We supply vacuum packing machines, clamping tables and resin infusion kits, and need our own single-stage, oil-lubricated rotary vane vacuum pump to go with them.
We are a small pump builder with a machine shop; fitters assemble at benches with hand tools.

1. Nominal pumping speed (swept volume): at least 18 m³/h, continuous duty, from a 230 V, 50 Hz single-phase supply. The customer provides the switch and overload relay.
2. End pressure: 1 mbar or lower on dry gas.
3. Damp food and moulds give off water vapour. It must not build up in the oil.
4. When the pump stops, the customer's vessel must keep its vacuum and no oil may reach it.
5. The exhaust goes into the workroom, so no visible oil mist. If maintenance is neglected, no housing may see more than 0.8 bar above atmosphere.
6. The customer's hose fitting is a G1/2 stud 14 mm long, screwed in from above.
7. The pump stands loose on a bench or is held by M8 screws from below. Standing loose, it must not tip when the hose pulls 50 N sideways at the inlet.
8. Space: 500 mm long, 280 mm wide, 200 mm high. Mass without oil: 22 kg at most.
9. Rooms from 5 to 40 °C.
10. The user reads the oil level at a glance, and changes the oil and anything that clogs with hand tools, with hose and cable left connected.
11. Volume: 1,500 a year. Factory cost: €450 at most, motor included.
12. Tooling: €50,000 in all for the first series.

---

**What 18 m³/h and 1 mbar ask of the stage**

A two-pole motor turns at about 2,850 rpm, so 18 m³/h needs 105 cm³ a turn. I take a 68 mm bore, 65 mm long, with the rotor 5 mm off-centre and three vanes. The largest closed cell is about 607 mm², so 607 × 65 × 3 = 118 cm³ a turn, or 20.2 m³/h.

The hardest running case is a clogged exhaust filter, with about 1.53 bar absolute behind the stage. Ideal compression then peaks near 0.0056 m³/s × 153,000 Pa / 2.72 = 315 W. A 750 W motor leaves the rest for vane friction and cold oil; it gives 750 / 298 = 2.5 N m. The side load on the rotor is at most 0.153 × 57.9 × 65 = 576 N, shared by two bearings.

**Fitting it into 500 × 280 mm**

| Choice | Taken | Alternative, and why it loses |
|---|---|---|
| Speed | 2,850 rpm | 1,425 rpm needs 211 cm³ a turn, so 51 mm more rotor and cylinder. Rotor and bare barrel alone add 1.7 kg, before a heavier motor |
| Oil separator | beside stage and motor | In line: 280 + 65 + 106 + 196 = 647 mm, over the 500 allowed |
| Drive | own bearings and a claw coupling | Rotor on the motor's shaft: the motor's end float would have to stay within 0.06 mm |
| Stage material | cast iron | Aluminium at 60 K warmer: 65 × (22 − 11.5) × 10⁻⁶ × 60 = 0.04 mm more end play, on top of 0.06 |
| Stages | one | A second rotor and cylinder cost money that 1 mbar does not call for |

**Holding a 0.05 mm gap**

The rotor nearly touches the bore at the bottom, where oil collects and seals. The gap is 0.05 mm and the end play 0.06 mm. Machining three castings so that this gap simply comes out right would be costly. The fitter instead sets the rotor over a shim, tightens four M6 tie bolts, reams plates and cylinder together and fits two 8 mm pins. The outer plate can then come off and return to its place.

The vanes are 4 × 24 mm and move 11 mm. A radial slot could be only 19 mm deep before it cut into the 20 mm journals. Offset 13 mm from the axis, the slots pass the journals by 0.95 mm and are at least 24.7 mm deep, so half of each vane stays guided at full reach. Centrifugal force holds the vanes out. Glass-epoxy laminate keeps them light; they are 0.1 mm shorter than the bore to leave room for heat.

The coupling's spider floats 2 mm each way, so no thrust reaches the rotor.

**Oil in, oil out, and vapour**

Atmospheric pressure on the sump pushes oil through a strainer and a 1 mm jet to the vane roots; no oil pump is needed. Gas leaves by two 9 mm ports under a reed. A weir 1.5 mm above the ports keeps them under oil.

The gas then runs to the back of the box, rises through a wire demister and passes a glass-fibre cartridge. Oil that collects there returns to the stage through a 0.5 mm jet. The cartridge's bypass opens at 5.6 N / 113 mm² = 0.5 bar. A 40 N spring holds the cartridge in its 26 mm socket up to 0.75 bar.

Against vapour, a 1 mm jet lets outside air into a cell that has just closed, so the vapour leaves before it condenses. A needle shuts this off for the lowest pressure. Check balls in the ballast and return lines yield at 0.25 bar.

**Keeping the vessel's vacuum**

A light disc valve sits below the inlet. Its spring pushes with 0.045 N against 0.030 N of weight along the 45° axis, so it closes by itself, and the pressure difference then holds it shut. In use, about 0.24 mbar opens it.

The feed jet has no check ball, so after a stop oil still runs into the stage below this valve. How much, and whether the motor restarts against it, must be measured; if it is too much, the feed needs a shut-off valve.

The inlet screen sits just above this valve. Its rubber rim snaps into a groove in the underside of the inlet housing and is hooked out with a small screwdriver. Blocked solid, the screen would be pushed towards the valve with up to 0.1 N/mm² × 314 mm² = 31 N; whether the rim holds that is to be tested.

**How each piece is made at 1,500 a year**

| Piece | Material | Process, and what it asks |
|---|---|---|
| Separator box | aluminium A356 | gravity die with sand core: draft, and openings that support the core |
| Exhaust cover, inlet housing | aluminium A356 | gravity die: draft, even walls |
| Cylinder, two end plates | cast iron | sand cast, machined, ground: 1.5 mm stock on the ground faces, risers at heavy sections |
| Rotor | steel C45 | turned, slotted, journals hardened, ground: slots open at both ends |
| Vanes | G10 laminate | milled: round tip |
| Discharge reed | stainless spring steel 301 | laser cut, tumbled: round corners |
| Reed stop | steel DC01 | laser cut, bent: holes clear of the bend |
| Flap washer | steel DC01 | laser cut, painted |
| Inlet poppet | PEEK | turned |
| Jet bolts | free-cutting steel 11SMnPb30 | turned, cross-drilled, zinc plated |
| Valve bushes | brass C360 | turned |
| Flap; poppet facing | NBR; FKM | steel-rule die |
| Oil tubes, springs | stainless steel 304 | bent to one radius; coiled |

High-pressure die casting loses for the box: a sand core would not survive it, and the tool would take too much of the €50,000.

Bought parts are the motor, coupling, needle bearings, FKM shaft seals, cartridge, demister, strainers, breather, sight glass, plugs, fittings, mounts, O-rings, screws and other small standard parts. The motor is made to order with a run capacitor. It has a 130 mm body, a 95 mm spigot, four screws on 115 mm and a 14 mm shaft.

**Assembly at the bench**

1. Press the seals and bearing into the motor end plate; fit rotor, coupling and motor.
2. Add cylinder, vanes and outer plate; set the gap, ream and pin.
3. Fit reed, stop, inlet valve and inlet housing.
4. Fill the separator box with its parts and bolt it on.
5. Fit tubes, jet bolts, breather and mounts.
6. Fill with oil, test the earth and insulation, run, and measure the vacuum.

**Check against the brief**

| Need | Verdict |
|---|---|
| 1. 18 m³/h, single phase | Met: 20.2 m³/h swept. Continuous running to be tested |
| 2. 1 mbar | To be tested; I expect 0.5 mbar with the ballast shut |
| 3. Water vapour | To be tested; ballast air should enter below about 400 mbar at the inlet |
| 4. Vacuum kept, no oil back | To be tested |
| 5. No mist; 0.8 bar at most | To be tested; bypass and exhaust flap together start to open at about 0.53 bar |
| 6. G1/2 from above | Met: 14.5 mm of thread for the 14 mm stud |
| 7. M8 from below; 50 N sideways | M8 met: three mounts, each with 7 mm of thread. Tipping to be tested; estimate 65 to 90 N |
| 8. Space and mass | Met: 439 × 248 × 174 mm of 500 × 280 × 200, 19.3 kg of 22 |
| 9. 5 to 40 °C | To be tested, above all the cold start |
| 10. Service | Met: sight glass and drain on the side, filter behind four screws at the front, demister behind the rear plug. The oil strainer comes out with the feed tube's fitting, and the ballast breather unscrews upwards. The inlet screen is in the underside of the inlet housing, which lifts off after undoing two screws, with the hose still on; under the hose stud it would come out only with the hose off |
| 11. €450 | Not costed; a priced parts list is due before release. One stage, a shimmed gap and bought wear parts serve it |
| 12. €50,000 tooling | Not costed; the foundries must quote first. Gravity dies and sand patterns serve it |

**What I accept, and what stays open**

- Oil returns from the filter only below about 400 mbar at the inlet. Long running above that lets it collect, which drains the sump and can carry oil out as mist. This stays open: the longest safe run must be measured and set against the customers' use. If it is too short, the filter chamber needs a drain to the sump that opens at standstill.
- The exhaust has no thread, so it cannot be piped away.
- Stiff pipes can tip a loose pump; it should then be screwed down.
- The filter needs about 200 mm of free bench in front.
- The slim motor is a special, which ties us to its supplier.
- Setting the gap takes a careful fitter.

design.py (build123d, millimetres) builds the pieces and their assembly, and ends with product, the parts list, where each made piece names the folder of its shop programs. Its other words: bodies: what moves as one, the first standing still; joins: how the copies of a body hold; joints: a tree, each at 0 in the pose drawn; holds_by: the pair that keeps a setting, or hand, or load; stops: copies that meet at the end of a range; followers: pushed along until they touch; springs: their two ends; cables: drawn only; order: each copy with the way it comes from, and how far; show: about six seconds of the product at work; along: threaded on before the wire is fixed; limbs: a latch, tab or flap that bends as part of its piece; yearly: how many are made in a year; spec: the ratings, loads, sizes and flows of such a product; harnesses: wires and cables with their ends, holds and runs, cut to length; fills: oil, gas, sand, potting or vacuum in a vessel, not drawn. Part 1 of 2:

FILE: design.py
"""Single-stage oil-lubricated rotary vane vacuum pump, 20 m3/h."""
from collections import namedtuple
from math import cos, radians, sin, sqrt, tan

from build123d import *


UP, DOWN = (Align.CENTER, Align.CENTER, Align.MIN), (Align.CENTER, Align.CENTER, Align.MAX)
RIGHT, LEFT, BACK, FRONT, ABOVE, BELOW = (1, 0, 0), (-1, 0, 0), (0, 1, 0), (0, -1, 0), (0, 0, 1), (0, 0, -1)
CUT = Mode.SUBTRACT

# Tapped holes: major diameter, pitch, tap drill, thread depth, drilled depth
Tap = namedtuple("Tap", "d pitch core thread depth")
M4, M6, M8 = Tap(4, 0.7, 3.3, 8.5, 11), Tap(6, 1, 5, 13, 16), Tap(8, 1.25, 6.8, 14, 17.5)
M5, M8_FINE, M10_FINE = Tap(5, 0.8, 4.2, 10.7, 11), Tap(8, 1, 7, 10, 14), Tap(10, 1, 9, 10, 12)
G12, G34, G1 = Tap(20.955, 1.814, 19, 20, 23), Tap(26.441, 1.814, 24.5, 18, 21), Tap(33.249, 2.309, 30.75, 14, 66)  # ISO 228
TIE_TAP = M6._replace(thread=17, depth=20)
INLET_TAP = G12._replace(thread=14.5, depth=17.5)  # ISO 1179-1: takes a stud of 14
STOCK, SAND_DRAFT, DIE_DRAFT = 1.5, 1.2, 1.5
CORD, GROOVE_W, GROOVE_DEPTH = 2, 3, 1.5  # O-rings

# Separator box, in the product's frame
BOX_W, BOX_L, BOX_LOW, BOX_TOP, BOX_CHAMFER, WALL = 98, 280, 20, 161, 12, 5
BOX_MID, SHELF_Z, SUMP_L = BOX_W / 2, 77, 262
FLUTES, FLUTE_Y, FLUTE_PITCH, FLUTE_W, FLUTE_DEPTH = 7, 35, 25, 17, 6
GLASS_PAD_X, GLASS_AT, DRAIN_AT = -2, (211, 45), (245, 37)
FILL_AT, FILTER_Z, MOUTH_D = (BOX_MID, 248, 159.5), 117, 62
RISER_Y, END_PLUG_AT = 213, (BOX_MID, 278, FILTER_Z)  # the room in which the gas rises from the sump, and its plug
SOCKET_Y, SOCKET_D, SOCKET_CORE, SOCKET_BOSS = 192, 26, 22, (40, 25)  # takes the filter's spigot
CRADLE_ANGLE, CRADLE_GAP, CRADLE_Y = 32, 0.8, (12, 186)  # two ribs lead the filter to its socket; oil drains round their ends
PAD_X, TUBE_PAD_X = 101, 104
RETURN_OUT, FEED_OUT = (13, 51), (25, 36)
FOOT_D, FOOT_H, FOOT_STUD, FOOT_NUT, BOX_FOOT = 30, 15, 12, 7, (17, 98)

# Stage: seen from the front, about the middle of the bore; it turns anticlockwise, 118 cm3 a turn
BORE, STAGE_L, ECCENTRIC = 68, 65, 5
SEAL_GAP, END_PLAY = 0.05, 0.06
ROTOR_D, ROTOR_L = BORE - 2 * (ECCENTRIC + SEAL_GAP), STAGE_L - END_PLAY
VANES, VANE_T, VANE_H, SLOT_W, SLOT_OFFSET = 3, 4, 24, 4.1, 13
VANE_L = STAGE_L - 0.1  # hot, the glass-epoxy laminate outgrows the iron by 0.02
ROOT_RING_D, ROOT_RING_DEPTH = 36, 2  # passes oil from one vane's root to the next
SHAFT = (0, -ECCENTRIC)
BARREL_R, LUG_CIRCLE_R, LUG_R, PLATE_RING = 43, 45, 7.5, 72
TIE_ANGLES, DOWEL_ANGLES = (85, 157, 265, 335), (200, 300)
TIES, DOWELS = [[(LUG_CIRCLE_R * cos(radians(a)), LUG_CIRCLE_R * sin(radians(a))) for a in angles] for angles in (TIE_ANGLES, DOWEL_ANGLES)]
# The sealing gap is set over a shim and the tie bolts are tightened; plates and cylinder are then reamed together and pinned
DOWEL_D, DOWEL_SEAT, DOWEL_L, DOWEL_DEPTH = 8, 8.02, 80, 7.5  # m6 pins leave 0.01, so the outer plate slides off for service
NECK_ANGLE, NECK_H, NECK_W, NECK_SHIFT = 45, 61, 60, 3
VALVE_X, VALVE_D, VALVE_DEPTH, SPRING_SEAT = -4, 32, 19, 15.5
SUCTION_X, SUCTION_D, SUCTION_DEPTH = 14, 16, 38
INLET_SCREWS = [(23, -25), (-23, 25)]
FLANGE_X, FLANGE_T, FLANGE_H, FLANGE_BOLTS = -51, 10, 114, (44, 98)  # discharge flange
SEAT_CUTTER, SEAT_FROM, SEAT_DEPTH = 12, 43, 19  # bolt seats behind it
PORT_D, PORT_Y, PORT_PITCH, PORT_DEPTH, REED_Y = 9, -27, 24, 40, 3
WINDOW, WINDOW_Y, WINDOW_RING = (46, 52), -12, (54, 60, 9)  # the reed's room and the O-ring round it
WEIR_Y, WEIR_GAP = PORT_Y + 6, 12  # keeps the discharge ports under oil
REED_T, REED_W, REED_ROOT, STOP_T, STOP_R, STOP_ANGLE, STOP_TAIL = 0.3, 15, 5.5, 2, 120, 13, 5
STAGE_X, STAGE_Y, STAGE_Z = PAD_X - FLANGE_X, 92.5, 85

# End plates and shaft
PLATE_T, HUB_D, HUB_H, PORT_BOSS_H, FEED_BOSS_H = 10, 38, 23, 24, 29
FEED_AT, FEED_WAY = (23, -ECCENTRIC), 3
INJECT_AT, INJECT_D = (-31.5, 1), VANE_T  # as wide as a vane covers; opens 9 degrees after the inlet has shut
GALLERY_AT, GALLERY_ANGLE, GALLERY_Z, GALLERY_MOUTH, RIB_H = (-31, 5), 22, 11.5, -14, 20
GALLERY_TAP, BALLAST_S, RETURN_S = Tap(10, 1, 9, 10, 89), 18, 71
BALLAST_AT, RETURN_AT, MOUTH_AT = [(GALLERY_AT[0] + s * cos(radians(GALLERY_ANGLE)), GALLERY_AT[1] + s * sin(radians(GALLERY_ANGLE)))
                                   for s in (BALLAST_S, RETURN_S, GALLERY_MOUTH)]
JOURNAL_D, JOURNAL_L, BEARING_D, BEARING_L, BEARING_DEPTH = 20, 17.5, 26, 16, 18.5  # HK2016 in N6 seats
SEAL_D, SEAL_SEAT, SEAL_W, SEAL_END, SHAFT_D, SHAFT_END = 15, 30, 7, 35, 14, 60  # DIN 3760 seals in an H8 seat
SEAL_LEAD, BEARING_LEAD = 1.5, 0.8
KEY_W, KEY_L, KEY_DEPTH, KEY_AT = 5, 20, 3, 47.5  # DIN 6885
KEY_TOP, PRESS = SHAFT_D / 2 - KEY_DEPTH + KEY_W, 0.02
LANTERN_L, LANTERN_BORE, LANTERN_FOOT, WEEP_W, WEEP_X = 106, 73, (65, -13), 8, 1.2
LANTERN_HUB_D, LANTERN_HUB = 42, BEARING_DEPTH + 2 * SEAL_W + SEAL_LEAD
COUPLING_D, COUPLING_HUB, COUPLING_GAP, COUPLING_FLOAT = 40, 25, 16, 2  # each hub lies flush with its shaft's end

# Motor: built for the pump maker, slimmer than a stock frame, with spigot and bolt circle of IEC 60072 FT115 and shaft 14 x 30
MOTOR_FLANGE, MOTOR_PCD, MOTOR_SPIGOT, MOTOR_D, MOTOR_L, COWL_L, MOTOR_FOOT = 120, 115, 95, 130, 196, 52, -105
MOTOR_SCREWS = [(x * MOTOR_PCD / sqrt(8), y * MOTOR_PCD / sqrt(8)) for x, y in ((1, 1), (-1, 1), (-1, -1), (1, -1))]
TERMINAL_BOX, TERMINAL_TOP, TERMINAL_Z, CABLE_D = (54, 56), 94, -56, 6.3
CAPACITOR_AT, CAPACITOR_D, CAPACITOR_L = (56, 64, -28), 38, 62

# Exhaust cover, filter, inlet, small valves, tubes
COVER, COVER_T, COVER_R, COVER_SCREWS, COVER_SINK = (92, 86), 9, 9, 70, 4
RECESS_D, RECESS_FLOOR, VENTS, VENT_D, VENT_CIRCLE = 70, 5, 6, 7, 42
FLAP_D, FLAP_T, FLAP_WASHER_D, FLAP_WASHER_T = 57, 2, 32, 1.5
FLAP_BOSS_D, FLAP_TOP = 9, RECESS_FLOOR + 0.8 * FLAP_T  # the washer is clamped on this boss
BEAD_R, BEAD_TOP = 27, RECESS_FLOOR + 0.7  # seat of the flap, which is the only exhaust and lifts at 30 mbar
FILTER_D, FILTER_L, SPIGOT_L, SPIGOT_GROOVE_D, NUB_D, NUB_L = 54, 165, 14, 22.6, 15, 7  # its O-ring is squeezed 15%
CAGE_D, CAGE_L, KNOB_D, KNOB_T = 21, 12, 30, 3  # the bypass valve's cage is the neck of the pull knob
BYPASS_D, BYPASS_DISC, BYPASS_T, BYPASS_LIFT = 12, 16.6, 1.5, 4
KNOB_TOP = FILTER_L + CAGE_L + KNOB_T
DEMISTER = (20, 30, 56)  # bore, outside, length
INLET_T, INLET_L, INLET_RING, INLET_BORE, SPOUT_D, SPOUT_H, BEND_Z = 8, 65, 48, 15, 37, 21, 11
POPPET_D, POPPET_H, POPPET_BORE, POPPET_CROWN, BUTTON_NECK, BUTTON_D = 31.8, 10, 30, 2, 8, 9.5
FACING_D, FACING_T, VALVE_SEAT, VALVE_SEAT_DEPTH = 31, 1, 28, 2
SCREEN_D, SCREEN_T, SCREEN_LIP, SCREEN_Z = 20, 2, 0.6, VALVE_SEAT_DEPTH + 0.8  # its rubber rim snaps in behind a lip, from below
LIFT = VALVE_DEPTH - FACING_T - POPPET_H
EYE_D, EYE_H, EYE_NECK, EYE_SEAT, RING_T = 17, 10, 14, 8, 1  # banjo eyes DIN 7642 for M10, between copper rings
JET_HEX, JET_HEX_H, JET_L, JET_WAIST_D, JET_WAIST = 14, 5, 20, 8.5, (-2, -9.5)  # hollow bolts M10 x 1
JET_D, RETURN_JET_D, JET_Z = 1, 0.5, -RING_T - EYE_H / 2
JET_BORE, JET_WAY, JET_SEAT, BALL_D, BUSH_D, BUSH_L = 4.5, 1.5, -9, 3.5, 5, 3
BREATHER_HEX_H, BREATHER_H, NEEDLE_TURNS = 3, 16, 3
NEEDLE_LIFT = NEEDLE_TURNS * M4.pitch
BALL_Z = JET_SEAT + JET_BORE / 2 / tan(radians(59)) - BALL_D / 2 / sin(radians(59))
TUBE_D, TUBE_WALL, TUBE_R, TUBE_IN, RETURN_CORNER_X, RETURN_ANGLE = 4, 0.5, 10, 9, 180, -42
Spring = namedtuple("Spring", "wire outer active_coils free_length fitted_length")
FILTER_SPRING = Spring(1.6, 20, 3, 26, SOCKET_Y - KNOB_TOP + 1)  # 40 N keep the filter in its socket to 0.75 bar
BYPASS_SPRING = Spring(0.6, 10, 5, 31, CAGE_L - BYPASS_T)  # yields at 0.5 bar
INLET_SPRING = Spring(0.3, 15, 5.5, 29, VALVE_DEPTH + 2 - FACING_T - POPPET_CROWN)  # carries the poppet, yields at 0.2 mbar
BALL_SPRING = Spring(0.18, 3, 15, 8.5, round(BALL_Z - sqrt(BALL_D**2 - 2.64**2) / 2 + JET_L - BUSH_L, 2))  # yields at 0.25 bar

# Places
STAGE = Pos(STAGE_X, STAGE_Y, STAGE_Z) * Rot(X=90)
NECK = Rot(Z=NECK_ANGLE - 90) * Pos(NECK_SHIFT, NECK_H) * Rot(X=-90)  # on the cylinder
SPOUT = Pos(VALVE_X, 0, BEND_Z) * Rot(Y=NECK_ANGLE - 90)  # on the inlet housing
OUTER, INNER, ROTOR = STAGE * Pos(Z=STAGE_L / 2), STAGE * Pos(Z=-STAGE_L / 2), STAGE * Pos(SHAFT) * Rot(Z=180)
PORTS = [(*BALLAST_AT, PORT_BOSS_H), (*RETURN_AT, PORT_BOSS_H), (*FEED_AT, FEED_BOSS_H)]  # on the outer plate
BALLAST, RETURN, FEED = EYES = [OUTER * Pos(at) * Pos(Z=-JET_Z) * Rot(Z=turn) for at, turn in zip(PORTS, (90, RETURN_ANGLE, -90))]
FEED_PATH = [(TUBE_PAD_X + TUBE_IN, *FEED_OUT), (FEED.position.X, *FEED_OUT), (FEED * Pos(X=EYE_SEAT)).position]
RETURN_PATH = [(TUBE_PAD_X + TUBE_IN, *RETURN_OUT), (RETURN_CORNER_X, *RETURN_OUT), *[(RETURN * Pos(X=run)).position for run in (25, EYE_SEAT)]]


def facing(point, way):
    return Plane(point, z_dir=way).location


def hole(d, depth):
    Cylinder(d / 2, depth, align=DOWN, mode=CUT)


def tapped(tap):
    hole(tap.d, tap.thread)
    hole(tap.core, tap.depth)


def spot_face(d, height=10):
    Cylinder(d / 2, height, align=UP, mode=CUT)


def lead_in(d, depth):
    Cone(d / 2, d / 2 + depth * tan(radians(30)), depth, align=DOWN, mode=CUT)


def turned(*outline, mode=Mode.ADD):
    """Revolves a closed outline of (radius, z) about Z."""
    revolve(Face(Wire.make_polygon([(r, 0, z) for r, z in outline])), Axis.Z, mode=mode)


def hexagon(flats, z0, z1):
    with BuildPart() as prism:
        with BuildSketch(Plane.XY.offset(z0)):
            RegularPolygon(flats / 2, 6, major_radius=False)
        extrude(amount=z1 - z0)
    return prism.part


def block(low, high, radius=3):
    with BuildPart() as rounded:
        with Locations(low):
            Box(*(Vector(high) - Vector(low)), align=Align.MIN)
        fillet(rounded.edges(), radius)
    return rounded.part


def make_ring(inside, outside, height):
    with BuildPart() as ring:
        Cylinder(outside / 2, height, align=UP)
        Hole(inside / 2)
    return ring.part


# ---------------------------------------------------------------- separator
BOX_FRONT = Plane((BOX_MID, 0, FILTER_Z), x_dir=RIGHT, z_dir=FRONT)
BOX_PAD = Plane((PAD_X, STAGE_Y, STAGE_Z), x_dir=BACK, z_dir=RIGHT)
MOTOR = STAGE * Pos(*SHAFT, -STAGE_L / 2 - LANTERN_L)


def motor_room(wall):
    """The hollow in the box's inner side that clears the motor"""
    r = MOTOR_D / 2 + 5 + wall
    with BuildPart() as room:
        turned((0, 24 + wall), (r - 25, 24 + wall), (r, 16 + wall), (r, -80), (0, -80))
    return MOTOR * room.part


def cradle():
    """Two ribs on the shelf, whose ramps take the filter up from the mouth"""
    crest, (front, back) = FILTER_D / 2 + CRADLE_GAP + WALL / 2, CRADLE_Y
    x, top = crest * sin(radians(CRADLE_ANGLE)), FILTER_Z - crest * cos(radians(CRADLE_ANGLE)) + WALL / 2
    with BuildPart() as ribs:
        with BuildSketch(Plane.YZ.offset(BOX_MID - x), Plane.YZ.offset(BOX_MID + x)):
            Polygon((front, SHELF_Z), (back, SHELF_Z), (back, top), (front + 15, top), (front, top - 7), align=None)
        extrude(amount=WALL / 2, both=True)
        fillet(ribs.edges(), 2.4)
    return ribs.part


def box_core():
    """Filter chamber, sump, riser and return well, with their prints"""
    inner, floor, top = BOX_W - WALL, SHELF_Z + WALL, BOX_TOP - WALL - 1
    with BuildPart() as core:
        with Locations((WALL, WALL + 1, floor)):
            Box(inner - WALL, BOX_L - 2 * WALL - 2, top - floor, align=Align.MIN)
        chamfer(core.edges().filter_by(Axis.Y).group_by(Axis.Z)[-1], BOX_CHAMFER - 4)
        fillet(core.edges(), 3)
        add(block((0, RISER_Y - WALL, SHELF_Z), (BOX_W, RISER_Y, BOX_TOP), 2), mode=CUT)  # riser wall
        add(cradle(), mode=CUT)
        add(block((FLUTE_DEPTH + WALL, WALL + 1, BOX_LOW + WALL + 1), (inner, SUMP_L - WALL - 1, SHELF_Z)))  # sump
        add(block((FLUTE_DEPTH + WALL + 1, RISER_Y + 1, SHELF_Z - 10), (inner - 1, SUMP_L - WALL - 2, floor + 10)))
        add(block((74, -5, 41), (BOX_W + 5, 38, floor - 1)), mode=CUT)  # return well
        add(block((79, WALL + 1, 46), (inner, 33, floor + 10)))
        add(motor_room(WALL), mode=CUT)
        with Locations(BOX_FRONT):
            Cylinder(MOUTH_D / 2, 50)
            with GridLocations(COVER_SCREWS, COVER_SCREWS, 2, 2):
                hole(20, 21)  # screw bosses
            with Locations((0, 0, -SOCKET_Y)):
                hole(*SOCKET_BOSS)
                Cylinder(SOCKET_CORE / 2, SOCKET_BOSS[1], align=DOWN)
                Cone(SOCKET_D / 2 - 1, SOCKET_D / 2 + 1.5, 5, align=DOWN)  # lead-in for the O-ring
        with Locations(BOX_PAD):
            with GridLocations(*FLANGE_BOLTS, 2, 2):
                hole(15, 21)
            with Locations((0, WINDOW_Y)):
                add(block((-29, -32, -13), (29, 32, 5), 5), mode=CUT)  # back of the reed's room
        with BuildSketch(BOX_PAD.offset(-8)), Locations((0, WINDOW_Y)):
            RectangleRounded(*WINDOW, 5)
        extrude(amount=28)
        with BuildSketch(BOX_PAD), Locations((0, WEIR_Y + WEIR_GAP / 2)):
            RectangleRounded(WINDOW[0] - 4, WEIR_GAP, 4)  # way to the sump
        extrude(amount=-20)
        with Locations(FILL_AT):
            hole(40, 13)
        with Locations(FILL_AT, facing((GLASS_PAD_X, *GLASS_AT), LEFT)):
            Cylinder(10.5, 40)
        with Locations(facing(END_PLUG_AT, BACK)):
            hole(44, 18)
            Cylinder(13.5, 44)
        with Locations(facing((*BOX_FOOT, FOOT_H), BELOW)):
            hole(18, 24)
    return core.part


def box_blank():
    """The outside as cast; the die parts along the middle."""
    foot = BOX_FOOT[1]
    with BuildPart() as boss:  # the rib over the mount flares into it
        turned((0, BOX_LOW + 1), (FOOT_D / 2 + 1, BOX_LOW + 2), (FOOT_D / 2 + 1, BOX_LOW + 8), (0, BOX_LOW + 30))
    with BuildPart() as box:
        with BuildSketch(Plane.YZ.offset(BOX_MID)) as side:
            Polygon((-2.5, BOX_LOW), (foot - 14, BOX_LOW), (foot - 12, FOOT_H - 2.5), (foot + 12, FOOT_H - 2.5), (foot + 14, BOX_LOW),
                    (SUMP_L, BOX_LOW), (SUMP_L, SHELF_Z - 1), (BOX_L, SHELF_Z - 1), (BOX_L, BOX_TOP), (-2.5, BOX_TOP), align=None)
            fillet(side.vertices(), 3.5)
        extrude(amount=BOX_MID, both=True, taper=DIE_DRAFT)
        fillet([e for i in (0, -1) for e in box.faces().sort_by(Axis.X)[i].edges()], 1.5)
        with Locations((0, BOX_L / 2, BOX_TOP), (BOX_W, BOX_L / 2, BOX_TOP)):
            Box(BOX_CHAMFER * sqrt(2), 2 * BOX_L, BOX_CHAMFER * sqrt(2), rotation=(0, 45, 0), mode=CUT)
        add(motor_room(0), mode=CUT)
        with BuildSketch(Plane.YZ):  # flutes between the cooling ribs
            with Locations([(FLUTE_Y + i * FLUTE_PITCH, 0) for i in range(FLUTES)]):
                RectangleRounded(FLUTE_W, 2 * SHELF_Z, 3.5)
            RectangleRounded(2 * (FLUTE_Y - FLUTE_PITCH) + FLUTE_W, 2 * SHELF_Z, 3.5)
        extrude(amount=FLUTE_DEPTH, taper=20, mode=CUT)
        add(Pos(BOX_FOOT) * boss.part)
        with BuildSketch(Plane((0, 226.5, 44.5), x_dir=FRONT, z_dir=LEFT)):  # pad for sight glass and drain
            RectangleRounded(65, 43, 4)
        extrude(amount=STOCK - GLASS_PAD_X, taper=10)
        with BuildSketch(BOX_PAD.offset(BOX_W - PAD_X)):
            RectangleRounded(STAGE_L + 2, FLANGE_H + 2, 5)
        extrude(amount=PAD_X - BOX_W + STOCK, taper=10)
        with BuildSketch(Plane.YZ.offset(BOX_W)):
            SlotCenterPoint((Vector(RETURN_OUT) + Vector(FEED_OUT)) / 2, FEED_OUT, 19)
        extrude(amount=TUBE_PAD_X - BOX_W + STOCK, taper=10)
    return box.part


def make_separator_box():
    with BuildPart() as box:
        add(box_blank())
        add(box_core(), mode=CUT)
        with Locations((GLASS_PAD_X, 0, FOOT_H)):  # milled faces
            Box(TUBE_PAD_X - GLASS_PAD_X, 2 * BOX_L, BOX_TOP, align=Align.MIN, mode=Mode.INTERSECT)
        with Locations(BOX_PAD):
            Box(STAGE_L + 10, FLANGE_H + 10, 5, align=UP, mode=CUT)
            with GridLocations(*FLANGE_BOLTS, 2, 2):
                tapped(M6)
        with BuildSketch(BOX_PAD), Locations((0, WINDOW_Y)):  # O-ring groove
            for grow, mode in ((GROOVE_W, Mode.ADD), (-GROOVE_W, CUT)):
                RectangleRounded(WINDOW_RING[0] + grow, WINDOW_RING[1] + grow, WINDOW_RING[2] + grow / 2, mode=mode)
        extrude(amount=-GROOVE_DEPTH, mode=CUT)
        with Locations(BOX_FRONT):
            with GridLocations(COVER_SCREWS, COVER_SCREWS, 2, 2):
                tapped(M6)
        with Locations([facing((TUBE_PAD_X, *at), RIGHT) for at in (RETURN_OUT, FEED_OUT)]):
            tapped(M8_FINE)
        with Locations(facing((GLASS_PAD_X, *GLASS_AT), LEFT)):
            tapped(G34)
        with Locations(facing((GLASS_PAD_X, *DRAIN_AT), LEFT)):
            tapped(G12)
        with Locations(FILL_AT):
            spot_face(38)
            tapped(G34)
        with Locations(facing(END_PLUG_AT, BACK)):  # the tap drill also cuts the demister's seat behind the socket
            spot_face(42)
            tapped(G1)
            hole(SOCKET_D, END_PLUG_AT[1] - SOCKET_Y)
        with Locations(facing((*BOX_FOOT, FOOT_H), BELOW)):
            tapped(M8)
    return box.part


def cover_blank():
    with BuildPart() as cover:
        with BuildSketch(Plane.XY.offset(-STOCK)):
            RectangleRounded(*COVER, COVER_R)
        extrude(amount=COVER_T + STOCK, taper=3)
        turned((0, FLAP_TOP), (FLAP_BOSS_D / 2 - 0.3, FLAP_TOP), (FLAP_BOSS_D / 2, RECESS_FLOOR),
               (BEAD_R - 1.5, RECESS_FLOOR), (BEAD_R - 0.5, BEAD_TOP), (BEAD_R + 0.5, BEAD_TOP), (BEAD_R + 1.5, RECESS_FLOOR),
               (RECESS_D / 2 - 2.5, RECESS_FLOOR), (RECESS_D / 2, COVER_T), (0, COVER_T), mode=CUT)
        fillet(cover.edges().group_by(Axis.Z)[-1], 1.2)
        turned((0, 1), (MOUTH_D / 2 - 1, 1), (MOUTH_D / 2, -STOCK), (0, -STOCK), mode=CUT)
        turned((0, 1), (NUB_D / 2, 1), (NUB_D / 2 - 1.5, -NUB_L), (0, -NUB_L))  # centres the filter spring
    return cover.part


def make_exhaust_cover():
    with BuildPart() as cover:
        add(cover_blank())
        turned((NUB_D, 0), (COVER[0], 0), (COVER[0], -5), (NUB_D, -5), mode=CUT)  # joint face
        add(make_ring(PLATE_RING, PLATE_RING + 2 * GROOVE_W, GROOVE_DEPTH), mode=CUT)
        with Locations((0, 0, COVER_T)), GridLocations(COVER_SCREWS, COVER_SCREWS, 2, 2):
            CounterBoreHole(3.3, 6, COVER_SINK)
        with Locations((0, 0, FLAP_TOP)):
            tapped(M4)
            with PolarLocations(VENT_CIRCLE / 2, VENTS):
                Hole(VENT_D / 2)
    return cover.part


def make_exhaust_flap():
    return make_ring(FLAP_BOSS_D, FLAP_D, FLAP_T)


def make_flap_washer():
    return make_ring(4.5, FLAP_WASHER_D, FLAP_WASHER_T)


# ---------------------------------------------------------------- stage
def lugged(grow=0):
    """The outline that cylinder and end plates share."""
    with BuildSketch() as outline:
        with Locations(Rot(Z=TIE_ANGLES[0])):
            Circle(BARREL_R + grow)
        with Locations([Rot(Z=a) * Pos(LUG_CIRCLE_R, 0) * Rot(Z=180) for a in TIE_ANGLES + DOWEL_ANGLES]):
            Circle(LUG_R + grow)
    return outline.sketch


def round_corners(radius):
    """Rounds the inside and outside corners of the sketch in hand."""
    for amount in (radius, -2 * radius, radius):
        offset(amount=amount)


def cylinder_blank():
    with BuildPart() as cylinder:
        with BuildSketch():
            add(lugged(0.5))
            with Locations(Rot(Z=NECK_ANGLE) * Pos(0, -NECK_SHIFT)):
                Rectangle(NECK_H + 2.5, NECK_W + 1, align=(Align.MIN, Align.CENTER))
            with Locations((FLANGE_X - 2.5, 0)):
                Rectangle(FLANGE_T + 4.5, FLANGE_H + 1, align=(Align.MIN, Align.CENTER))
            with Locations((FLANGE_X, -2)):
                Rectangle(-FLANGE_X, 71, align=(Align.MIN, Align.CENTER))  # web round the discharge ports
            round_corners(3)
        extrude(amount=STAGE_L / 2 + STOCK, both=True, taper=SAND_DRAFT)
    return cylinder.part


def suction_pocket():
    """Cored into the bore, so that a cell fills as soon as it grows"""
    with BuildPart() as pocket:
        with Locations((9, -3)):
            Cylinder(28, 22)
        fillet(pocket.edges().filter_by(GeomType.CIRCLE), 3)
    return pocket.part


def make_cylinder():
    with BuildPart() as cylinder:
        add(cylinder_blank())
        add(suction_pocket(), mode=CUT)
        with Locations((FLANGE_X, 0)):  # ends and discharge face
            Box(200, 200, STAGE_L, align=(Align.MIN, Align.CENTER, Align.CENTER), mode=Mode.INTERSECT)
        Hole(BORE / 2)
        with Locations(TIES):
            Hole(3.3)
        with Locations(DOWELS):
            Hole(DOWEL_SEAT / 2)
        with Locations(NECK):
            spot_face(100)
            with Locations((VALVE_X, 0)):
                hole(VALVE_D, VALVE_DEPTH)
                hole(SPRING_SEAT, VALVE_DEPTH + 1)
            with Locations((SUCTION_X, 0)):
                hole(SUCTION_D, SUCTION_DEPTH)
            with Locations(INLET_SCREWS):
                tapped(M6)
        with Locations(Pos(FLANGE_X, 0) * Rot(Y=-90)):
            with GridLocations(*FLANGE_BOLTS, 2, 2):
                hole(6.6, FLANGE_T + 3)
            with Locations((0, PORT_Y)), GridLocations(PORT_PITCH, 0, 2, 1):
                hole(PORT_D, PORT_DEPTH)
            with Locations((0, REED_Y)), GridLocations(PORT_PITCH, 0, 2, 1):
                tapped(M4)
        with BuildSketch(Plane.XY.offset(-STAGE_L / 2), Plane.XY.offset(STAGE_L / 2 - SEAT_DEPTH)):
            with Locations((FLANGE_X + FLANGE_T + SEAT_CUTTER / 2, 0)), GridLocations(0, 2 * SEAT_FROM + 24, 1, 2):
                SlotCenterToCenter(24, SEAT_CUTTER, rotation=90)
        extrude(amount=SEAT_DEPTH, mode=CUT)
    return cylinder.part


def outer_plate_blank():
    gallery = Pos(GALLERY_AT) * Rot(Z=GALLERY_ANGLE) * Pos(RETURN_S / 2 - 4, 0)
    with BuildPart() as plate:
        with BuildSketch(Plane.XY.offset(-STOCK)):
            add(lugged())
            with Locations(gallery):
                SlotCenterToCenter(RETURN_S + 8, 23)
            round_corners(2)
        extrude(amount=PLATE_T + 2 * STOCK, taper=2)
        face = Plane.XY.offset(PLATE_T)
        with BuildSketch(face), Locations(gallery):  # rib round the gallery
            SlotCenterToCenter(RETURN_S + 8, 20)
        extrude(amount=RIB_H - PLATE_T, taper=4)
        fillet(plate.edges().group_by(Axis.Z)[-1], 2)
        with BuildSketch(face), Locations(SHAFT):
            Circle(HUB_D / 2 + 1)
        extrude(amount=HUB_H - PLATE_T, taper=4)
        fillet(plate.edges().group_by(Axis.Z)[-1], 3)
        with BuildSketch(face), Locations(BALLAST_AT, RETURN_AT):
            Circle(10.5)
        extrude(amount=PORT_BOSS_H + STOCK - PLATE_T, taper=2)
        with BuildSketch(face), Locations(FEED_AT):
            Circle(11)
        extrude(amount=FEED_BOSS_H + STOCK - PLATE_T, taper=2)
    return plate.part


def make_outer_plate():
    with BuildPart() as plate:
        add(outer_plate_blank())
        split(bisect_by=Plane.XY)
        add(make_ring(PLATE_RING, PLATE_RING + 2 * GROOVE_W, GROOVE_DEPTH), mode=CUT)
        with Locations(facing(SHAFT, BELOW)):
            hole(BEARING_D - PRESS, BEARING_DEPTH)
            hole(ROOT_RING_D, ROOT_RING_DEPTH)
            with Locations((0, 0, -ROOT_RING_DEPTH)):
                lead_in(BEARING_D - PRESS, BEARING_LEAD)
        with Locations(DOWELS):
            Hole(DOWEL_SEAT / 2)
        with Locations(facing(INJECT_AT, BELOW)):  # ballast air and returned oil enter a closed cell
            hole(INJECT_D, GALLERY_Z)
        with BuildSketch():  # oil slot to the ring under the vane roots
            SlotCenterPoint((FEED_AT[0] - 6, FEED_AT[1]), FEED_AT, GROOVE_W)
        extrude(amount=GROOVE_DEPTH, mode=CUT)
        with Locations((0, 0, PLATE_T)), Locations(TIES):
            spot_face(16)
            Hole(3.3)
        with Locations(PORTS):
            spot_face(24)
            tapped(M10_FINE)
        with Locations(FEED_AT):
            Hole(FEED_WAY / 2)
        with Locations(Pos(*MOUTH_AT, GALLERY_Z) * Rot(Z=GALLERY_ANGLE) * Rot(Y=-90)):
            spot_face(14)
            tapped(GALLERY_TAP)
    return plate.part


LANTERN_SOLE = FOOT_H - STAGE_Z


def motor_flange():
    with BuildSketch() as outline:
        Circle(MOTOR_FLANGE / 2)
        with Locations(MOTOR_SCREWS):
            Circle(10)
    return outline.sketch


def motor_plate_blank():
    """The inner end plate, with the lantern round the coupling and the motor's flange."""
    back, shoulder = -LANTERN_L - STOCK, PLATE_T + STOCK - LANTERN_L
    x, sole = LANTERN_FOOT[0], LANTERN_SOLE - 3.5
    with BuildPart() as plate:
        with BuildSketch(Plane.XY.offset(back)):
            with Locations(SHAFT):
                add(motor_flange())
            Polygon((0, 0), (x - 32, sole - 1), (x + 12, sole - 1), (x + 12, sole + 30), (x - 8, -18), align=None)  # root of the leg
            round_corners(3)
        extrude(amount=shoulder - back, taper=2)
        with BuildSketch(Plane.XY.offset(shoulder)):
            add(lugged(1.5))
            Polygon((37, -22), (x - 11, sole + 31), (x - 11, sole), (x + 11, sole), (x + 11, sole + 26), (x + 2, sole + 32), (46, -15),
                    align=None)  # leg, which brings a mount forward to the cylinder
            round_corners(3)
        extrude(amount=STOCK - shoulder, taper=SAND_DRAFT)
    return plate.part


def lantern_core():
    """The coupling's room, with its print"""
    r, back = LANTERN_BORE / 2, -LANTERN_L - STOCK
    with BuildPart() as core:
        turned((0, back - 25), (r, back - 25), (r + 2.5, back), (r, -PLATE_T), (0, -PLATE_T))
        with Locations((*SHAFT, -PLATE_T)):
            Cone(LANTERN_HUB_D / 2, LANTERN_HUB_D / 2 + 1, LANTERN_HUB + STOCK - PLATE_T, align=DOWN, mode=CUT)
        fillet(core.edges().filter_by(GeomType.CIRCLE).group_by(Axis.Z)[-1], 3)
    return core.part


def make_motor_plate():
    with BuildPart() as plate:
        add(motor_plate_blank())
        add(lantern_core(), mode=CUT)
        Box(200, 200, LANTERN_L, align=DOWN, mode=Mode.INTERSECT)
        with Locations((0, 0, -GROOVE_DEPTH)):
            add(make_ring(PLATE_RING, PLATE_RING + 2 * GROOVE_W, GROOVE_DEPTH), mode=CUT)
        with Locations(TIES):
            tapped(TIE_TAP)
        with Locations(DOWELS):
            hole(DOWEL_SEAT, DOWEL_DEPTH)
        with Locations(SHAFT):
            Hole((BEARING_D - PRESS) / 2)
            hole(ROOT_RING_D, ROOT_RING_DEPTH)
            with Locations((0, 0, -ROOT_RING_DEPTH)):
                lead_in(BEARING_D - PRESS, BEARING_LEAD)
        with Locations(facing((*SHAFT, -LANTERN_HUB), BELOW)):  # the shaft seals' seat ends in a shoulder
            spot_face(LANTERN_HUB_D + 3)
            hole(SEAL_SEAT, LANTERN_HUB - BEARING_DEPTH)
            lead_in(SEAL_SEAT, SEAL_LEAD)
        with Locations((*SHAFT, -LANTERN_L)):
            spot_face(MOTOR_SPIGOT + PRESS, 4)
            with Locations((0, 0, PLATE_T)), Locations(MOTOR_SCREWS):
                spot_face(15)
                hole(9, PLATE_T)
        with Locations(Pos(LANTERN_FOOT[0], LANTERN_SOLE, LANTERN_FOOT[1]) * Rot(X=90)):
            Box(80, 40, 5, align=UP, mode=CUT)
            tapped(M8)
        with BuildSketch(Plane((WEEP_X, 1 - LANTERN_BORE / 2, -SHAFT_END - COUPLING_GAP / 2), x_dir=ABOVE, z_dir=FRONT)):
            SlotCenterToCenter(COUPLING_GAP + COUPLING_HUB, WEEP_W)  # drains the lantern; admits a gauge and the set screws' key
        extrude(amount=25, mode=CUT)
    return plate.part


def rotor_profile(grind=0):
    """(radius, z) from the outer journal to the coupling's end, with stock for grinding."""
    body, journal, seal, end = (d / 2 + grind for d in (ROTOR_D, JOURNAL_D, SEAL_D, SHAFT_D))
    face, tip, step, last = ROTOR_L / 2 + grind, STAGE_L / 2 + JOURNAL_L, STAGE_L / 2 + SEAL_END, STAGE_L / 2 + SHAFT_END
    return [(JOURNAL_D / 2 - 0.8, tip), (journal, tip - 0.8 - grind), (journal, face), (body, face),
            (body, -face), (journal, -face), (journal, 0.8 + grind - tip), (JOURNAL_D / 2 - 0.8, -tip), (seal, -tip),
            (seal, 1.5 + 3 * grind - step), (end, 3 * grind - step), (end, 2 + grind - last), (SHAFT_D / 2 - 0.8, -last)]


def make_rotor():
    profile = rotor_profile()
    with BuildPart() as rotor:
        turned((0, profile[0][1]), *profile, (0, profile[-1][1]))
        with PolarLocations(0, VANES), Locations((ROTOR_D / 2, SLOT_OFFSET)):
            Box(ROTOR_D, SLOT_W, STAGE_L, mode=CUT)
        with BuildSketch(Plane((0, SHAFT_D / 2 - KEY_DEPTH, -STAGE_L / 2 - KEY_AT), x_dir=(0, 0, 1), z_dir=(0, 1, 0))):
            SlotOverall(KEY_L, KEY_W)
        extrude(amount=KEY_DEPTH, mode=CUT)
    return rotor.part


def make_vane():
    """The origin is the centre of the round tip."""
    with BuildPart() as vane:
        with BuildSketch():
            Circle(VANE_T / 2)
            Rectangle(VANE_H - VANE_T / 2, VANE_T, align=(Align.MAX, Align.CENTER))
        extrude(amount=VANE_L / 2, both=True)
    return vane.part


TIP_R = (BORE - VANE_T) / 2 - 0.01
VANE_ANGLES = [i * 360 / VANES for i in range(VANES)]
VANE_OUT = [sqrt(TIP_R**2 - (SLOT_OFFSET + ECCENTRIC * cos(radians(a))) ** 2) - ECCENTRIC * sin(radians(a)) for a in VANE_ANGLES]
VANE_STROKE = [sqrt((TIP_R + e) ** 2 - SLOT_OFFSET**2) for e in (-ECCENTRIC, ECCENTRIC)]


def make_reed():
    with BuildPart() as reed:
        with BuildSketch():
            Rectangle(2 * REED_ROOT, PORT_PITCH + REED_W)
            with GridLocations(0, PORT_PITCH, 1, 2):
                Rectangle(REED_Y - PORT_Y, REED_W, align=(Align.MIN, Align.CENTER))
                with Locations((REED_Y - PORT_Y, 0)):
                    Circle(REED_W / 2)
            round_corners(3)
        extrude(amount=REED_T)
        with GridLocations(0, PORT_PITCH, 1, 2):
            Hole(2.25)
    return reed.part


def make_reed_stop():
    with BuildPart() as stop:
        with BuildLine(Plane.XZ):
            flat = Line((-REED_ROOT, STOP_T / 2), (REED_ROOT, STOP_T / 2))
            curve = JernArc(flat @ 1, (1, 0), STOP_R + STOP_T / 2, STOP_ANGLE)
            PolarLine(curve @ 1, STOP_TAIL, STOP_ANGLE)
        with BuildSketch(Plane.YZ.offset(-REED_ROOT)):
            Rectangle(PORT_PITCH + REED_W, STOP_T, align=(Align.CENTER, Align.MIN))
        sweep()
        ends = stop.faces().sort_by(Axis.X)
        fillet([e for i in (0, -1) for e in ends[i].edges().sort_by(SortBy.LENGTH)[:2]], 3)
        with GridLocations(0, PORT_PITCH, 1, 2):
            Hole(2.25)
    return stop.part


# ---------------------------------------------------------------- inlet, small valves, tubes
def inlet_core():
    with BuildPart() as core:
        with BuildLine() as path:
            FilletPolyline((VALVE_X, 0, -15), SPOUT.position, (SPOUT * Pos(Z=SPOUT_H + 15)).position, radius=INLET_BORE / 2 + 1)
        with BuildSketch(Plane(path.wire() @ 0, z_dir=path.wire() % 0)):
            Circle(INLET_BORE / 2)
        sweep()
    return core.part


def inlet_blank():
    with BuildPart() as spout:
        turned((0, -35), (SPOUT_D / 2, -35), (SPOUT_D / 2, SPOUT_H - 1), (SPOUT_D / 2 - 2, SPOUT_H + 1), (0, SPOUT_H + 2.5))
    with BuildPart() as housing:
        add(SPOUT * spout.part)
        split(bisect_by=Plane.XY.offset(INLET_T - 1))
        with BuildSketch(Plane.XZ), Locations((0, INLET_T + STOCK)):
            RectangleRounded(NECK_W + 2, INLET_T + 2 * STOCK + 1, 1.5, align=(Align.CENTER, Align.MAX))
        extrude(amount=INLET_L / 2, both=True, taper=DIE_DRAFT)
    return housing.part


def make_inlet_housing():
    with BuildPart() as housing:
        add(inlet_blank())
        add(inlet_core(), mode=CUT)
        split(bisect_by=Plane.XY)  # joint face and valve seat
        add(make_ring(INLET_RING, INLET_RING + 2 * GROOVE_W, GROOVE_DEPTH), mode=CUT)
        with Locations((VALVE_X, 0)):
            spot_face(VALVE_SEAT, VALVE_SEAT_DEPTH)
            spot_face(SCREEN_D - 2 * SCREEN_LIP, SCREEN_Z)
            with Locations((0, 0, SCREEN_Z)):  # groove for the screen's rim
                spot_face(SCREEN_D, SCREEN_T)
        with Locations(SPOUT * Pos(Z=SPOUT_H)):
            spot_face(SPOUT_D + 3)
            tapped(INLET_TAP)
        with Locations((0, 0, INLET_T)), Locations(INLET_SCREWS):
            spot_face(12)
            Hole(3.3)
    return housing.part


def make_inlet_poppet():
    skirt, crown = -FACING_T - POPPET_H, -FACING_T - POPPET_CROWN
    with BuildPart() as poppet:
        turned((0, 2), (BUTTON_D / 2 - 1, 2), (BUTTON_D / 2, 1), (BUTTON_D / 2, 0), (BUTTON_NECK / 2, 0), (BUTTON_NECK / 2, -FACING_T),
               (POPPET_D / 2, -FACING_T), (POPPET_D / 2, skirt), (POPPET_BORE / 2, skirt), (POPPET_BORE / 2, crown),
               (SPRING_SEAT / 2, crown), (SPRING_SEAT / 2, crown + 1), (0, crown + 1))
    return poppet.part


def make_jet_valve(jet=JET_D):
    """A banjo bolt whose cross hole is the jet. With a ball on its seat it admits the ballast air; without, it meters the oil feed."""
    r, (neck, runout) = M10_FINE.d / 2, JET_WAIST
    with BuildPart() as bolt:
        add(hexagon(JET_HEX, 0, JET_HEX_H))
        turned((0, 0), (JET_HEX / 2 - 0.3 + JET_HEX_H, 0), (JET_HEX / 2 - 0.3, JET_HEX_H), (0, JET_HEX_H), mode=Mode.INTERSECT)
        turned((0, 0), (r, 0), (r, neck), (JET_WAIST_D / 2, neck), (JET_WAIST_D / 2, runout), (r, runout), (r, 0.7 - JET_L), (r - 0.7, -JET_L), (0, -JET_L))
        turned((0, -JET_L), (JET_BORE / 2, -JET_L), (JET_BORE / 2, JET_SEAT), (0, JET_SEAT + JET_BORE / 2 / tan(radians(59))), mode=CUT)
        with Locations((0, 0, -JET_L)):
            spot_face(BUSH_D, BUSH_L)
            spot_face(JET_WAY, JET_L + JET_Z + 1)
        with Locations(facing((0, 0, JET_Z), RIGHT)):
            spot_face(jet)
    return bolt.part


def make_return_valve():
    """Its finer jet takes the filter's drips and lets little air into the stage."""
    return make_jet_valve(RETURN_JET_D)


def make_valve_bush():
    return make_ring(2, BUSH_D + 2 * PRESS, BUSH_L)


def make_poppet_facing():
    return make_ring(BUTTON_NECK, FACING_D, FACING_T)


def make_tube(points):
    with BuildPart() as tube:
        with BuildLine() as path:
            FilletPolyline([Vector(p) - Vector(points[0]) for p in points], radius=TUBE_R)
        with BuildSketch(Plane(path.wire() @ 0, z_dir=path.wire() % 0)):
            Circle(TUBE_D / 2)
            Circle(TUBE_D / 2 - TUBE_WALL, mode=CUT)
        sweep()
    return tube.part


def make_spring(spring):
    return make_ring(spring.outer - 2 * spring.wire, spring.outer, spring.fitted_length)


# ---------------------------------------------------------------- bought parts
def make_motor_housing():
    fins_from, fins_to, sole = -28, COWL_L - MOTOR_L, LANTERN_SOLE + ECCENTRIC
    with BuildPart() as motor:
        turned((0, 3), (MOTOR_SPIGOT / 2, 3), (MOTOR_SPIGOT / 2, -14), (MOTOR_D / 2 - 7, -14), (MOTOR_D / 2 - 3, -18),
               (MOTOR_D / 2 - 3, fins_from), (56, fins_from), (56, fins_to - 10), (0, fins_to - 10))
        extrude(motor_flange(), amount=-15)
        with BuildSketch(Plane.XY.offset(fins_from)):
            with PolarLocations(MOTOR_D / 2 - 5, 32):
                Rectangle(14, 2.5)
            Circle(MOTOR_D / 2, mode=Mode.INTERSECT)
        extrude(amount=fins_to - fins_from - 8)
        lid = Plane((0, TERMINAL_TOP, TERMINAL_Z), x_dir=(1, 0, 0), z_dir=(0, -1, 0))
        with BuildSketch(lid):
            RectangleRounded(*TERMINAL_BOX, 5)
        extrude(amount=30)  # terminal box: deep lid on a base
        fillet(motor.edges().group_by(Axis.Y)[-1], 2.5)
        with BuildSketch(lid.offset(30)):
            RectangleRounded(TERMINAL_BOX[0] - 2, TERMINAL_BOX[1] - 2, 4)
        extrude(amount=16)
        with Locations(MOTOR_SCREWS):
            hole(8, 12)
        with Locations(Pos(0, sole, MOTOR_FOOT) * Rot(X=90)):  # pad for a mount
            Cylinder(FOOT_D / 2, 14, align=DOWN)
            spot_face(FOOT_D + 4)
            hole(8, 14)
        Hole(SHAFT_D / 2 + 0.05)
    return motor.part


def make_motor_cowl():
    with BuildPart() as cowl:
        with Locations((0, 0, -MOTOR_L)):
            Cylinder(MOTOR_D / 2 + 1, COWL_L, align=UP)
        fillet(cowl.edges().group_by(Axis.Z)[0], 10)
        offset(amount=-1, openings=cowl.faces().sort_by(Axis.Z)[-1])
        with BuildSketch(Plane.XY.offset(-MOTOR_L)):  # air grille
            for r in range(52, 15, -9):
                Circle(r)
                Circle(r - 6, mode=CUT)
            with PolarLocations(0, 3):
                Rectangle(MOTOR_D, 5, mode=CUT)
        extrude(amount=1, mode=CUT)
    return cowl.part


def make_motor_shaft():
    with BuildPart() as shaft:
        with Locations((0, 0, 30)):
            Cylinder(SHAFT_D / 2, MOTOR_L + 20, align=DOWN)
        with Locations((0, KEY_TOP - KEY_W / 2, 17)):
            Box(KEY_W, KEY_W, KEY_L)
        with Locations((0, 0, 24 - MOTOR_L)):  # fan
            Cylinder(14, 22)
            with PolarLocations(33, 7):
                Box(44, 3, 22)
    return shaft.part


def make_motor_capacitor():
    with BuildPart() as can:
        Cylinder(CAPACITOR_D / 2, CAPACITOR_L, align=DOWN)
        fillet(can.edges().filter_by(GeomType.CIRCLE), 3)
        with Locations((TERMINAL_BOX[0] / 2 - CAPACITOR_AT[0], 4, TERMINAL_Z - CAPACITOR_AT[2])):  # saddle on the terminal box
            Box(16, 16, 36, align=(Align.MIN, Align.CENTER, Align.CENTER))
    return can.part


def make_motor_gland():
    with BuildPart() as gland:
        turned((0, 0), (10, 0), (10, 7), (13, 7), (13, 18), (11.5, 22), (8, 24), (0, 24))
        add(hexagon(25, 0, 5))
        Hole(CABLE_D / 2)
    return gland.part


def coupling_sectors(count, start, inner, z0, z1):
    with BuildPart() as sectors:
        with BuildSketch(Plane.XY.offset(z0)):
            with PolarLocations(0, count, start):
                Polygon((0, 0), *[(COUPLING_D, side * COUPLING_D * tan(radians(15))) for side in (-1, 1)], align=None)
            Circle(COUPLING_D / 2, mode=Mode.INTERSECT)
            Circle(inner, mode=CUT)
        extrude(amount=z1 - z0)
    return sectors.part


def make_coupling_hub():
    with BuildPart() as hub:
        add(make_ring(SHAFT_D, COUPLING_D, COUPLING_HUB))
        Box(KEY_W, SHAFT_D / 2 + 2.3, COUPLING_HUB, align=(Align.CENTER, Align.MIN, Align.MIN), mode=CUT)
        add(coupling_sectors(3, 0, 13, COUPLING_HUB, COUPLING_HUB + COUPLING_GAP - COUPLING_FLOAT))
        with Locations(Pos(0, COUPLING_D / 2, COUPLING_HUB / 2) * Rot(X=-90)):
            hole(M5.d, M5.depth)
    return hub.part


def make_coupling_spider():
    """It floats between the hubs, so that no thrust reaches the rotor."""
    width = COUPLING_GAP - 2 * COUPLING_FLOAT
    with BuildPart() as spider:
        add(make_ring(18, 25, width))
        add(coupling_sectors(6, 30, 10, 0, width))
    return spider.part


def make_bearing_cup():
    r, lip = BEARING_D / 2, JOURNAL_D / 2 + 0.4
    with BuildPart() as cup:
        turned((lip, 0), (r - 0.5, 0), (r, 0.8), (r, BEARING_L - 0.8), (r - 0.5, BEARING_L), (lip, BEARING_L),
               (lip, BEARING_L - 1), (r - 1, BEARING_L - 1), (r - 1, 1), (lip, 1))
    return cup.part


def make_bearing_needles():
    with BuildPart() as needles:
        with Locations((0, 0, 1.1)):
            add(make_ring(JOURNAL_D + 1.2, JOURNAL_D + 3, BEARING_L - 2.2))
        with Locations((0, 0, BEARING_L / 2)), PolarLocations(JOURNAL_D / 2 + 1, 26):
            Cylinder(0.99, BEARING_L - 3.4)
    return needles.part


def make_shaft_seal():
    r, out = SEAL_D / 2, SEAL_SEAT / 2 + 0.1
    with BuildPart() as seal:
        turned((r + 1.5, 0), (out - 0.4, 0), (out, 0.7), (out, SEAL_W - 0.7), (out - 0.4, SEAL_W), (out - 1.5, SEAL_W), (out - 1.5, 2),
               (r + 2.2, 2), (r + 2.5, 6.5), (r + 1.5, 6.5), (r, 5), (r + 1.5, 2))
    return seal.part


def make_key():
    with BuildPart() as key:
        with BuildSketch():
            SlotOverall(KEY_L, KEY_W)
        extrude(amount=KEY_W)
    return key.part


def make_mist_filter():
    r, spigot, groove, roof = FILTER_D / 2, SOCKET_D / 2 - 0.1, SPIGOT_GROOVE_D / 2, FILTER_L + CAGE_L
    guide = BYPASS_DISC / 2 + 0.2
    with BuildPart() as cartridge:
        turned((9, -SPIGOT_L), (spigot - 1.5, -SPIGOT_L), (spigot, -12), (spigot, -11), (groove, -11), (groove, -8), (spigot, -8), (spigot, 0),
               (r - 1, 0), (r, 1), (r, 7), (r - 1, 9), (r - 1, FILTER_L - 9), (r, FILTER_L - 7), (r, FILTER_L),
               (BYPASS_D / 2, FILTER_L), (BYPASS_D / 2, FILTER_L - 4), (17, FILTER_L - 4), (17, 4), (9, 4))
        turned((guide, FILTER_L), (CAGE_D / 2, FILTER_L), (CAGE_D / 2, roof), (KNOB_D / 2, roof), (KNOB_D / 2, KNOB_TOP),
               (NUB_D / 2, KNOB_TOP), (NUB_D / 2 - 1, KNOB_TOP + 3), (0, KNOB_TOP + 3), (0, roof), (guide, roof))
        with Locations((0, 0, FILTER_L)), PolarLocations(guide, 4):
            Box(6, 8, BYPASS_LIFT, align=UP, mode=CUT)
    return cartridge.part


def make_bypass_disc():
    with BuildPart() as disc:
        Cylinder(BYPASS_DISC / 2, BYPASS_T, align=UP)
        Cylinder(4, CAGE_L - BYPASS_LIFT, align=UP)
    return disc.part


def make_plug(tap, flats, collar, height, window=0):
    with BuildPart() as plug:
        add(hexagon(flats, 0, height))
        turned((0, 0), (flats / 2 + 2 * height, 0), (flats / 2 - 1, height), (0, height), mode=Mode.INTERSECT)
        Cylinder(collar / 2, 3, align=UP)
        Cylinder(tap.d / 2, 12, align=DOWN)
        if window:
            Hole(window / 2)
    return plug.part


def make_disc(d, height):
    with BuildPart() as disc:
        Cylinder(d / 2, height, align=UP)
    return disc.part


def make_inlet_screen():
    with BuildPart() as screen:
        add(make_ring(INLET_BORE + 1, SCREEN_D + 0.2, SCREEN_T))  # rubber rim, lightly squeezed in its groove
        with BuildSketch():  # woven mesh
            Circle(SCREEN_D / 2 - 0.8)
            with GridLocations(2.2, 2.2, 6, 6):
                Rectangle(1.9, 1.9, mode=CUT)
        extrude(amount=0.4)
    return screen.part


def make_set_screw(d, length):
    with BuildPart() as screw:
        Cylinder(d / 2, length, align=DOWN)
        add(hexagon(d / 2, -0.4 * d, 0), mode=CUT)
    return screw.part


def make_tube_nut():
    """With its cutting ring; the tube's end lies at the origin."""
    with BuildPart() as nut:
        add(hexagon(10, -2, 8))
        Hole(TUBE_D / 2)
        Cylinder(M8_FINE.d / 2, 8, mode=CUT)
    return nut.part


def make_tube_fitting():
    with BuildPart() as fitting:
        Cylinder(M8_FINE.d / 2, 7, align=DOWN)
        Cylinder(M8_FINE.d / 2, TUBE_IN + 4, align=UP)
        add(hexagon(10, 1, 5))
        with Locations((0, 0, TUBE_IN)):
            spot_face(TUBE_D + 0.1)
        Hole(1.5)
    return fitting.part


def make_oil_strainer():
    """A gauze thimble, pressed into the inner end of the feed's fitting"""
    with BuildPart() as strainer:
        turned((1.2, 4), (1.5 + PRESS, 4), (1.5 + PRESS, 0), (3, 0), (3, -30), (0, -30), (0, -29.5), (2.5, -29.5), (2.5, -1), (1.2, -1))
    return strainer.part


def banjo_ways(socket):
    """The bolt's hole, the ring room round it, and the way to the socket in the neck, along X."""
    Hole(M10_FINE.d / 2 + 0.05)
    Cylinder(6.5, EYE_H / 2, mode=CUT)
    with Locations(facing((EYE_NECK, 0, 0), RIGHT)):
        hole(socket, EYE_NECK - EYE_SEAT)
        hole(3, EYE_NECK)


def make_banjo_eye():
    with BuildPart() as eye:
        Cylinder(EYE_D / 2, EYE_H)
        fillet(eye.edges().filter_by(GeomType.CIRCLE), 1.4)
        with Locations(Rot(Y=90)):
            Cylinder(3.5, EYE_NECK, align=UP)
        banjo_ways(TUBE_D + 0.1)
    return eye.part


def make_ballast_elbow():
    with BuildPart() as elbow:
        add(block((-EYE_D / 2, -EYE_D / 2, -EYE_H / 2), (EYE_NECK, EYE_D / 2, EYE_H / 2), 1))
        banjo_ways(M6.d)
    return elbow.part


def make_ballast_seat():
    with BuildPart() as seat:
        Cylinder(M6.d / 2, 5, align=DOWN)
        add(hexagon(12, 0, BREATHER_HEX_H))
        Hole(1.25)
    return seat.part

def make_ballast_filter():
    with BuildPart() as cap:
        turned((4, BREATHER_HEX_H), (6, BREATHER_HEX_H), (5, BREATHER_H - 1), (4, BREATHER_H), (M4.d / 2, BREATHER_H),
               (M4.d / 2, BREATHER_H - 5), (3.5, BREATHER_H - 5))
    return cap.part


def make_ballast_needle():
    """As it stands when shut; its knob then stays clear of the filter."""
    knob = BREATHER_H + 0.5
    with BuildPart() as needle:
        turned((0, BREATHER_HEX_H - 1.5), (0.5, BREATHER_HEX_H - 1.5), (M4.d / 2, BREATHER_HEX_H + 1.5), (M4.d / 2, knob),
               (4.5, knob), (4.5, knob + 3), (4, knob + 3.5), (0, knob + 3.5))
        with Locations((0, 0, knob)), PolarLocations(4.7, 16):
            spot_face(1)
    return needle.part


def make_mount_stud():
    with BuildPart() as stud:
        Cylinder(M8.d / 2, FOOT_STUD, align=UP)
        Cylinder(FOOT_D / 2 - 1, 2, align=DOWN)
    return stud.part


def make_mount_nut():
    """Takes the screw that holds the pump down"""
    with BuildPart() as nut:
        turned((M8.d / 2, 0), (11, 0), (11, 2), (6, 2), (6, FOOT_NUT + 1), (0, FOOT_NUT + 1), (0, FOOT_NUT), (M8.d / 2, FOOT_NUT))
    return nut.part


def make_mount_rubber():
    with BuildPart() as rubber:
        Cylinder(FOOT_D / 2, FOOT_H, align=DOWN)
        fillet(rubber.edges().group_by(Axis.Z)[0], 1.5)
        hole(FOOT_D - 2, 2)
        with Locations((0, 0, -FOOT_H)):
            spot_face(22, 2)
            spot_face(12, FOOT_NUT + 1)
    return rubber.part


def make_o_ring(inside):
    with BuildPart() as ring:
        Torus((inside + CORD) / 2, CORD / 2)
    return ring.part


def make_box_o_ring():
    """A round O-ring, as it lies in its groove."""
    with BuildSketch() as groove:
        RectangleRounded(*WINDOW_RING)
    path = groove.wire()
    with BuildPart() as ring:
        with BuildSketch(Plane(path @ 0, z_dir=path % 0)):
            Circle(CORD / 2)
        sweep(path=path)
    return ring.part


def make_ball():
    with BuildPart() as ball:
        Sphere(BALL_D / 2)
    return ball.part


def make_cap_screw(d, length):
    head, socket = {4: (7, 3), 6: (10, 5), 8: (13, 6)}[d]
    with BuildPart() as screw:
        Cylinder(head / 2, d, align=UP)
        chamfer(screw.edges().group_by(Axis.Z)[-1], d / 12)
        Cylinder(d / 2, length, align=DOWN)
        add(hexagon(socket, 0.45 * d, d), mode=CUT)
    return screw.part


def make_hex_bolt(length):
    with BuildPart() as bolt:
        add(hexagon(10, 0, 4))
        Cylinder(3, length, align=DOWN)
    return bolt.part


DRIVE, INLET = ROTOR * Pos(Z=-STAGE_L / 2), STAGE * NECK
HUBS = [DRIVE * Pos(Z=COUPLING_HUB - SHAFT_END) * Rot(Y=180), DRIVE * Pos(Z=-SHAFT_END - COUPLING_GAP - COUPLING_HUB)]
POPPET = INLET * Pos(VALVE_X, 0)
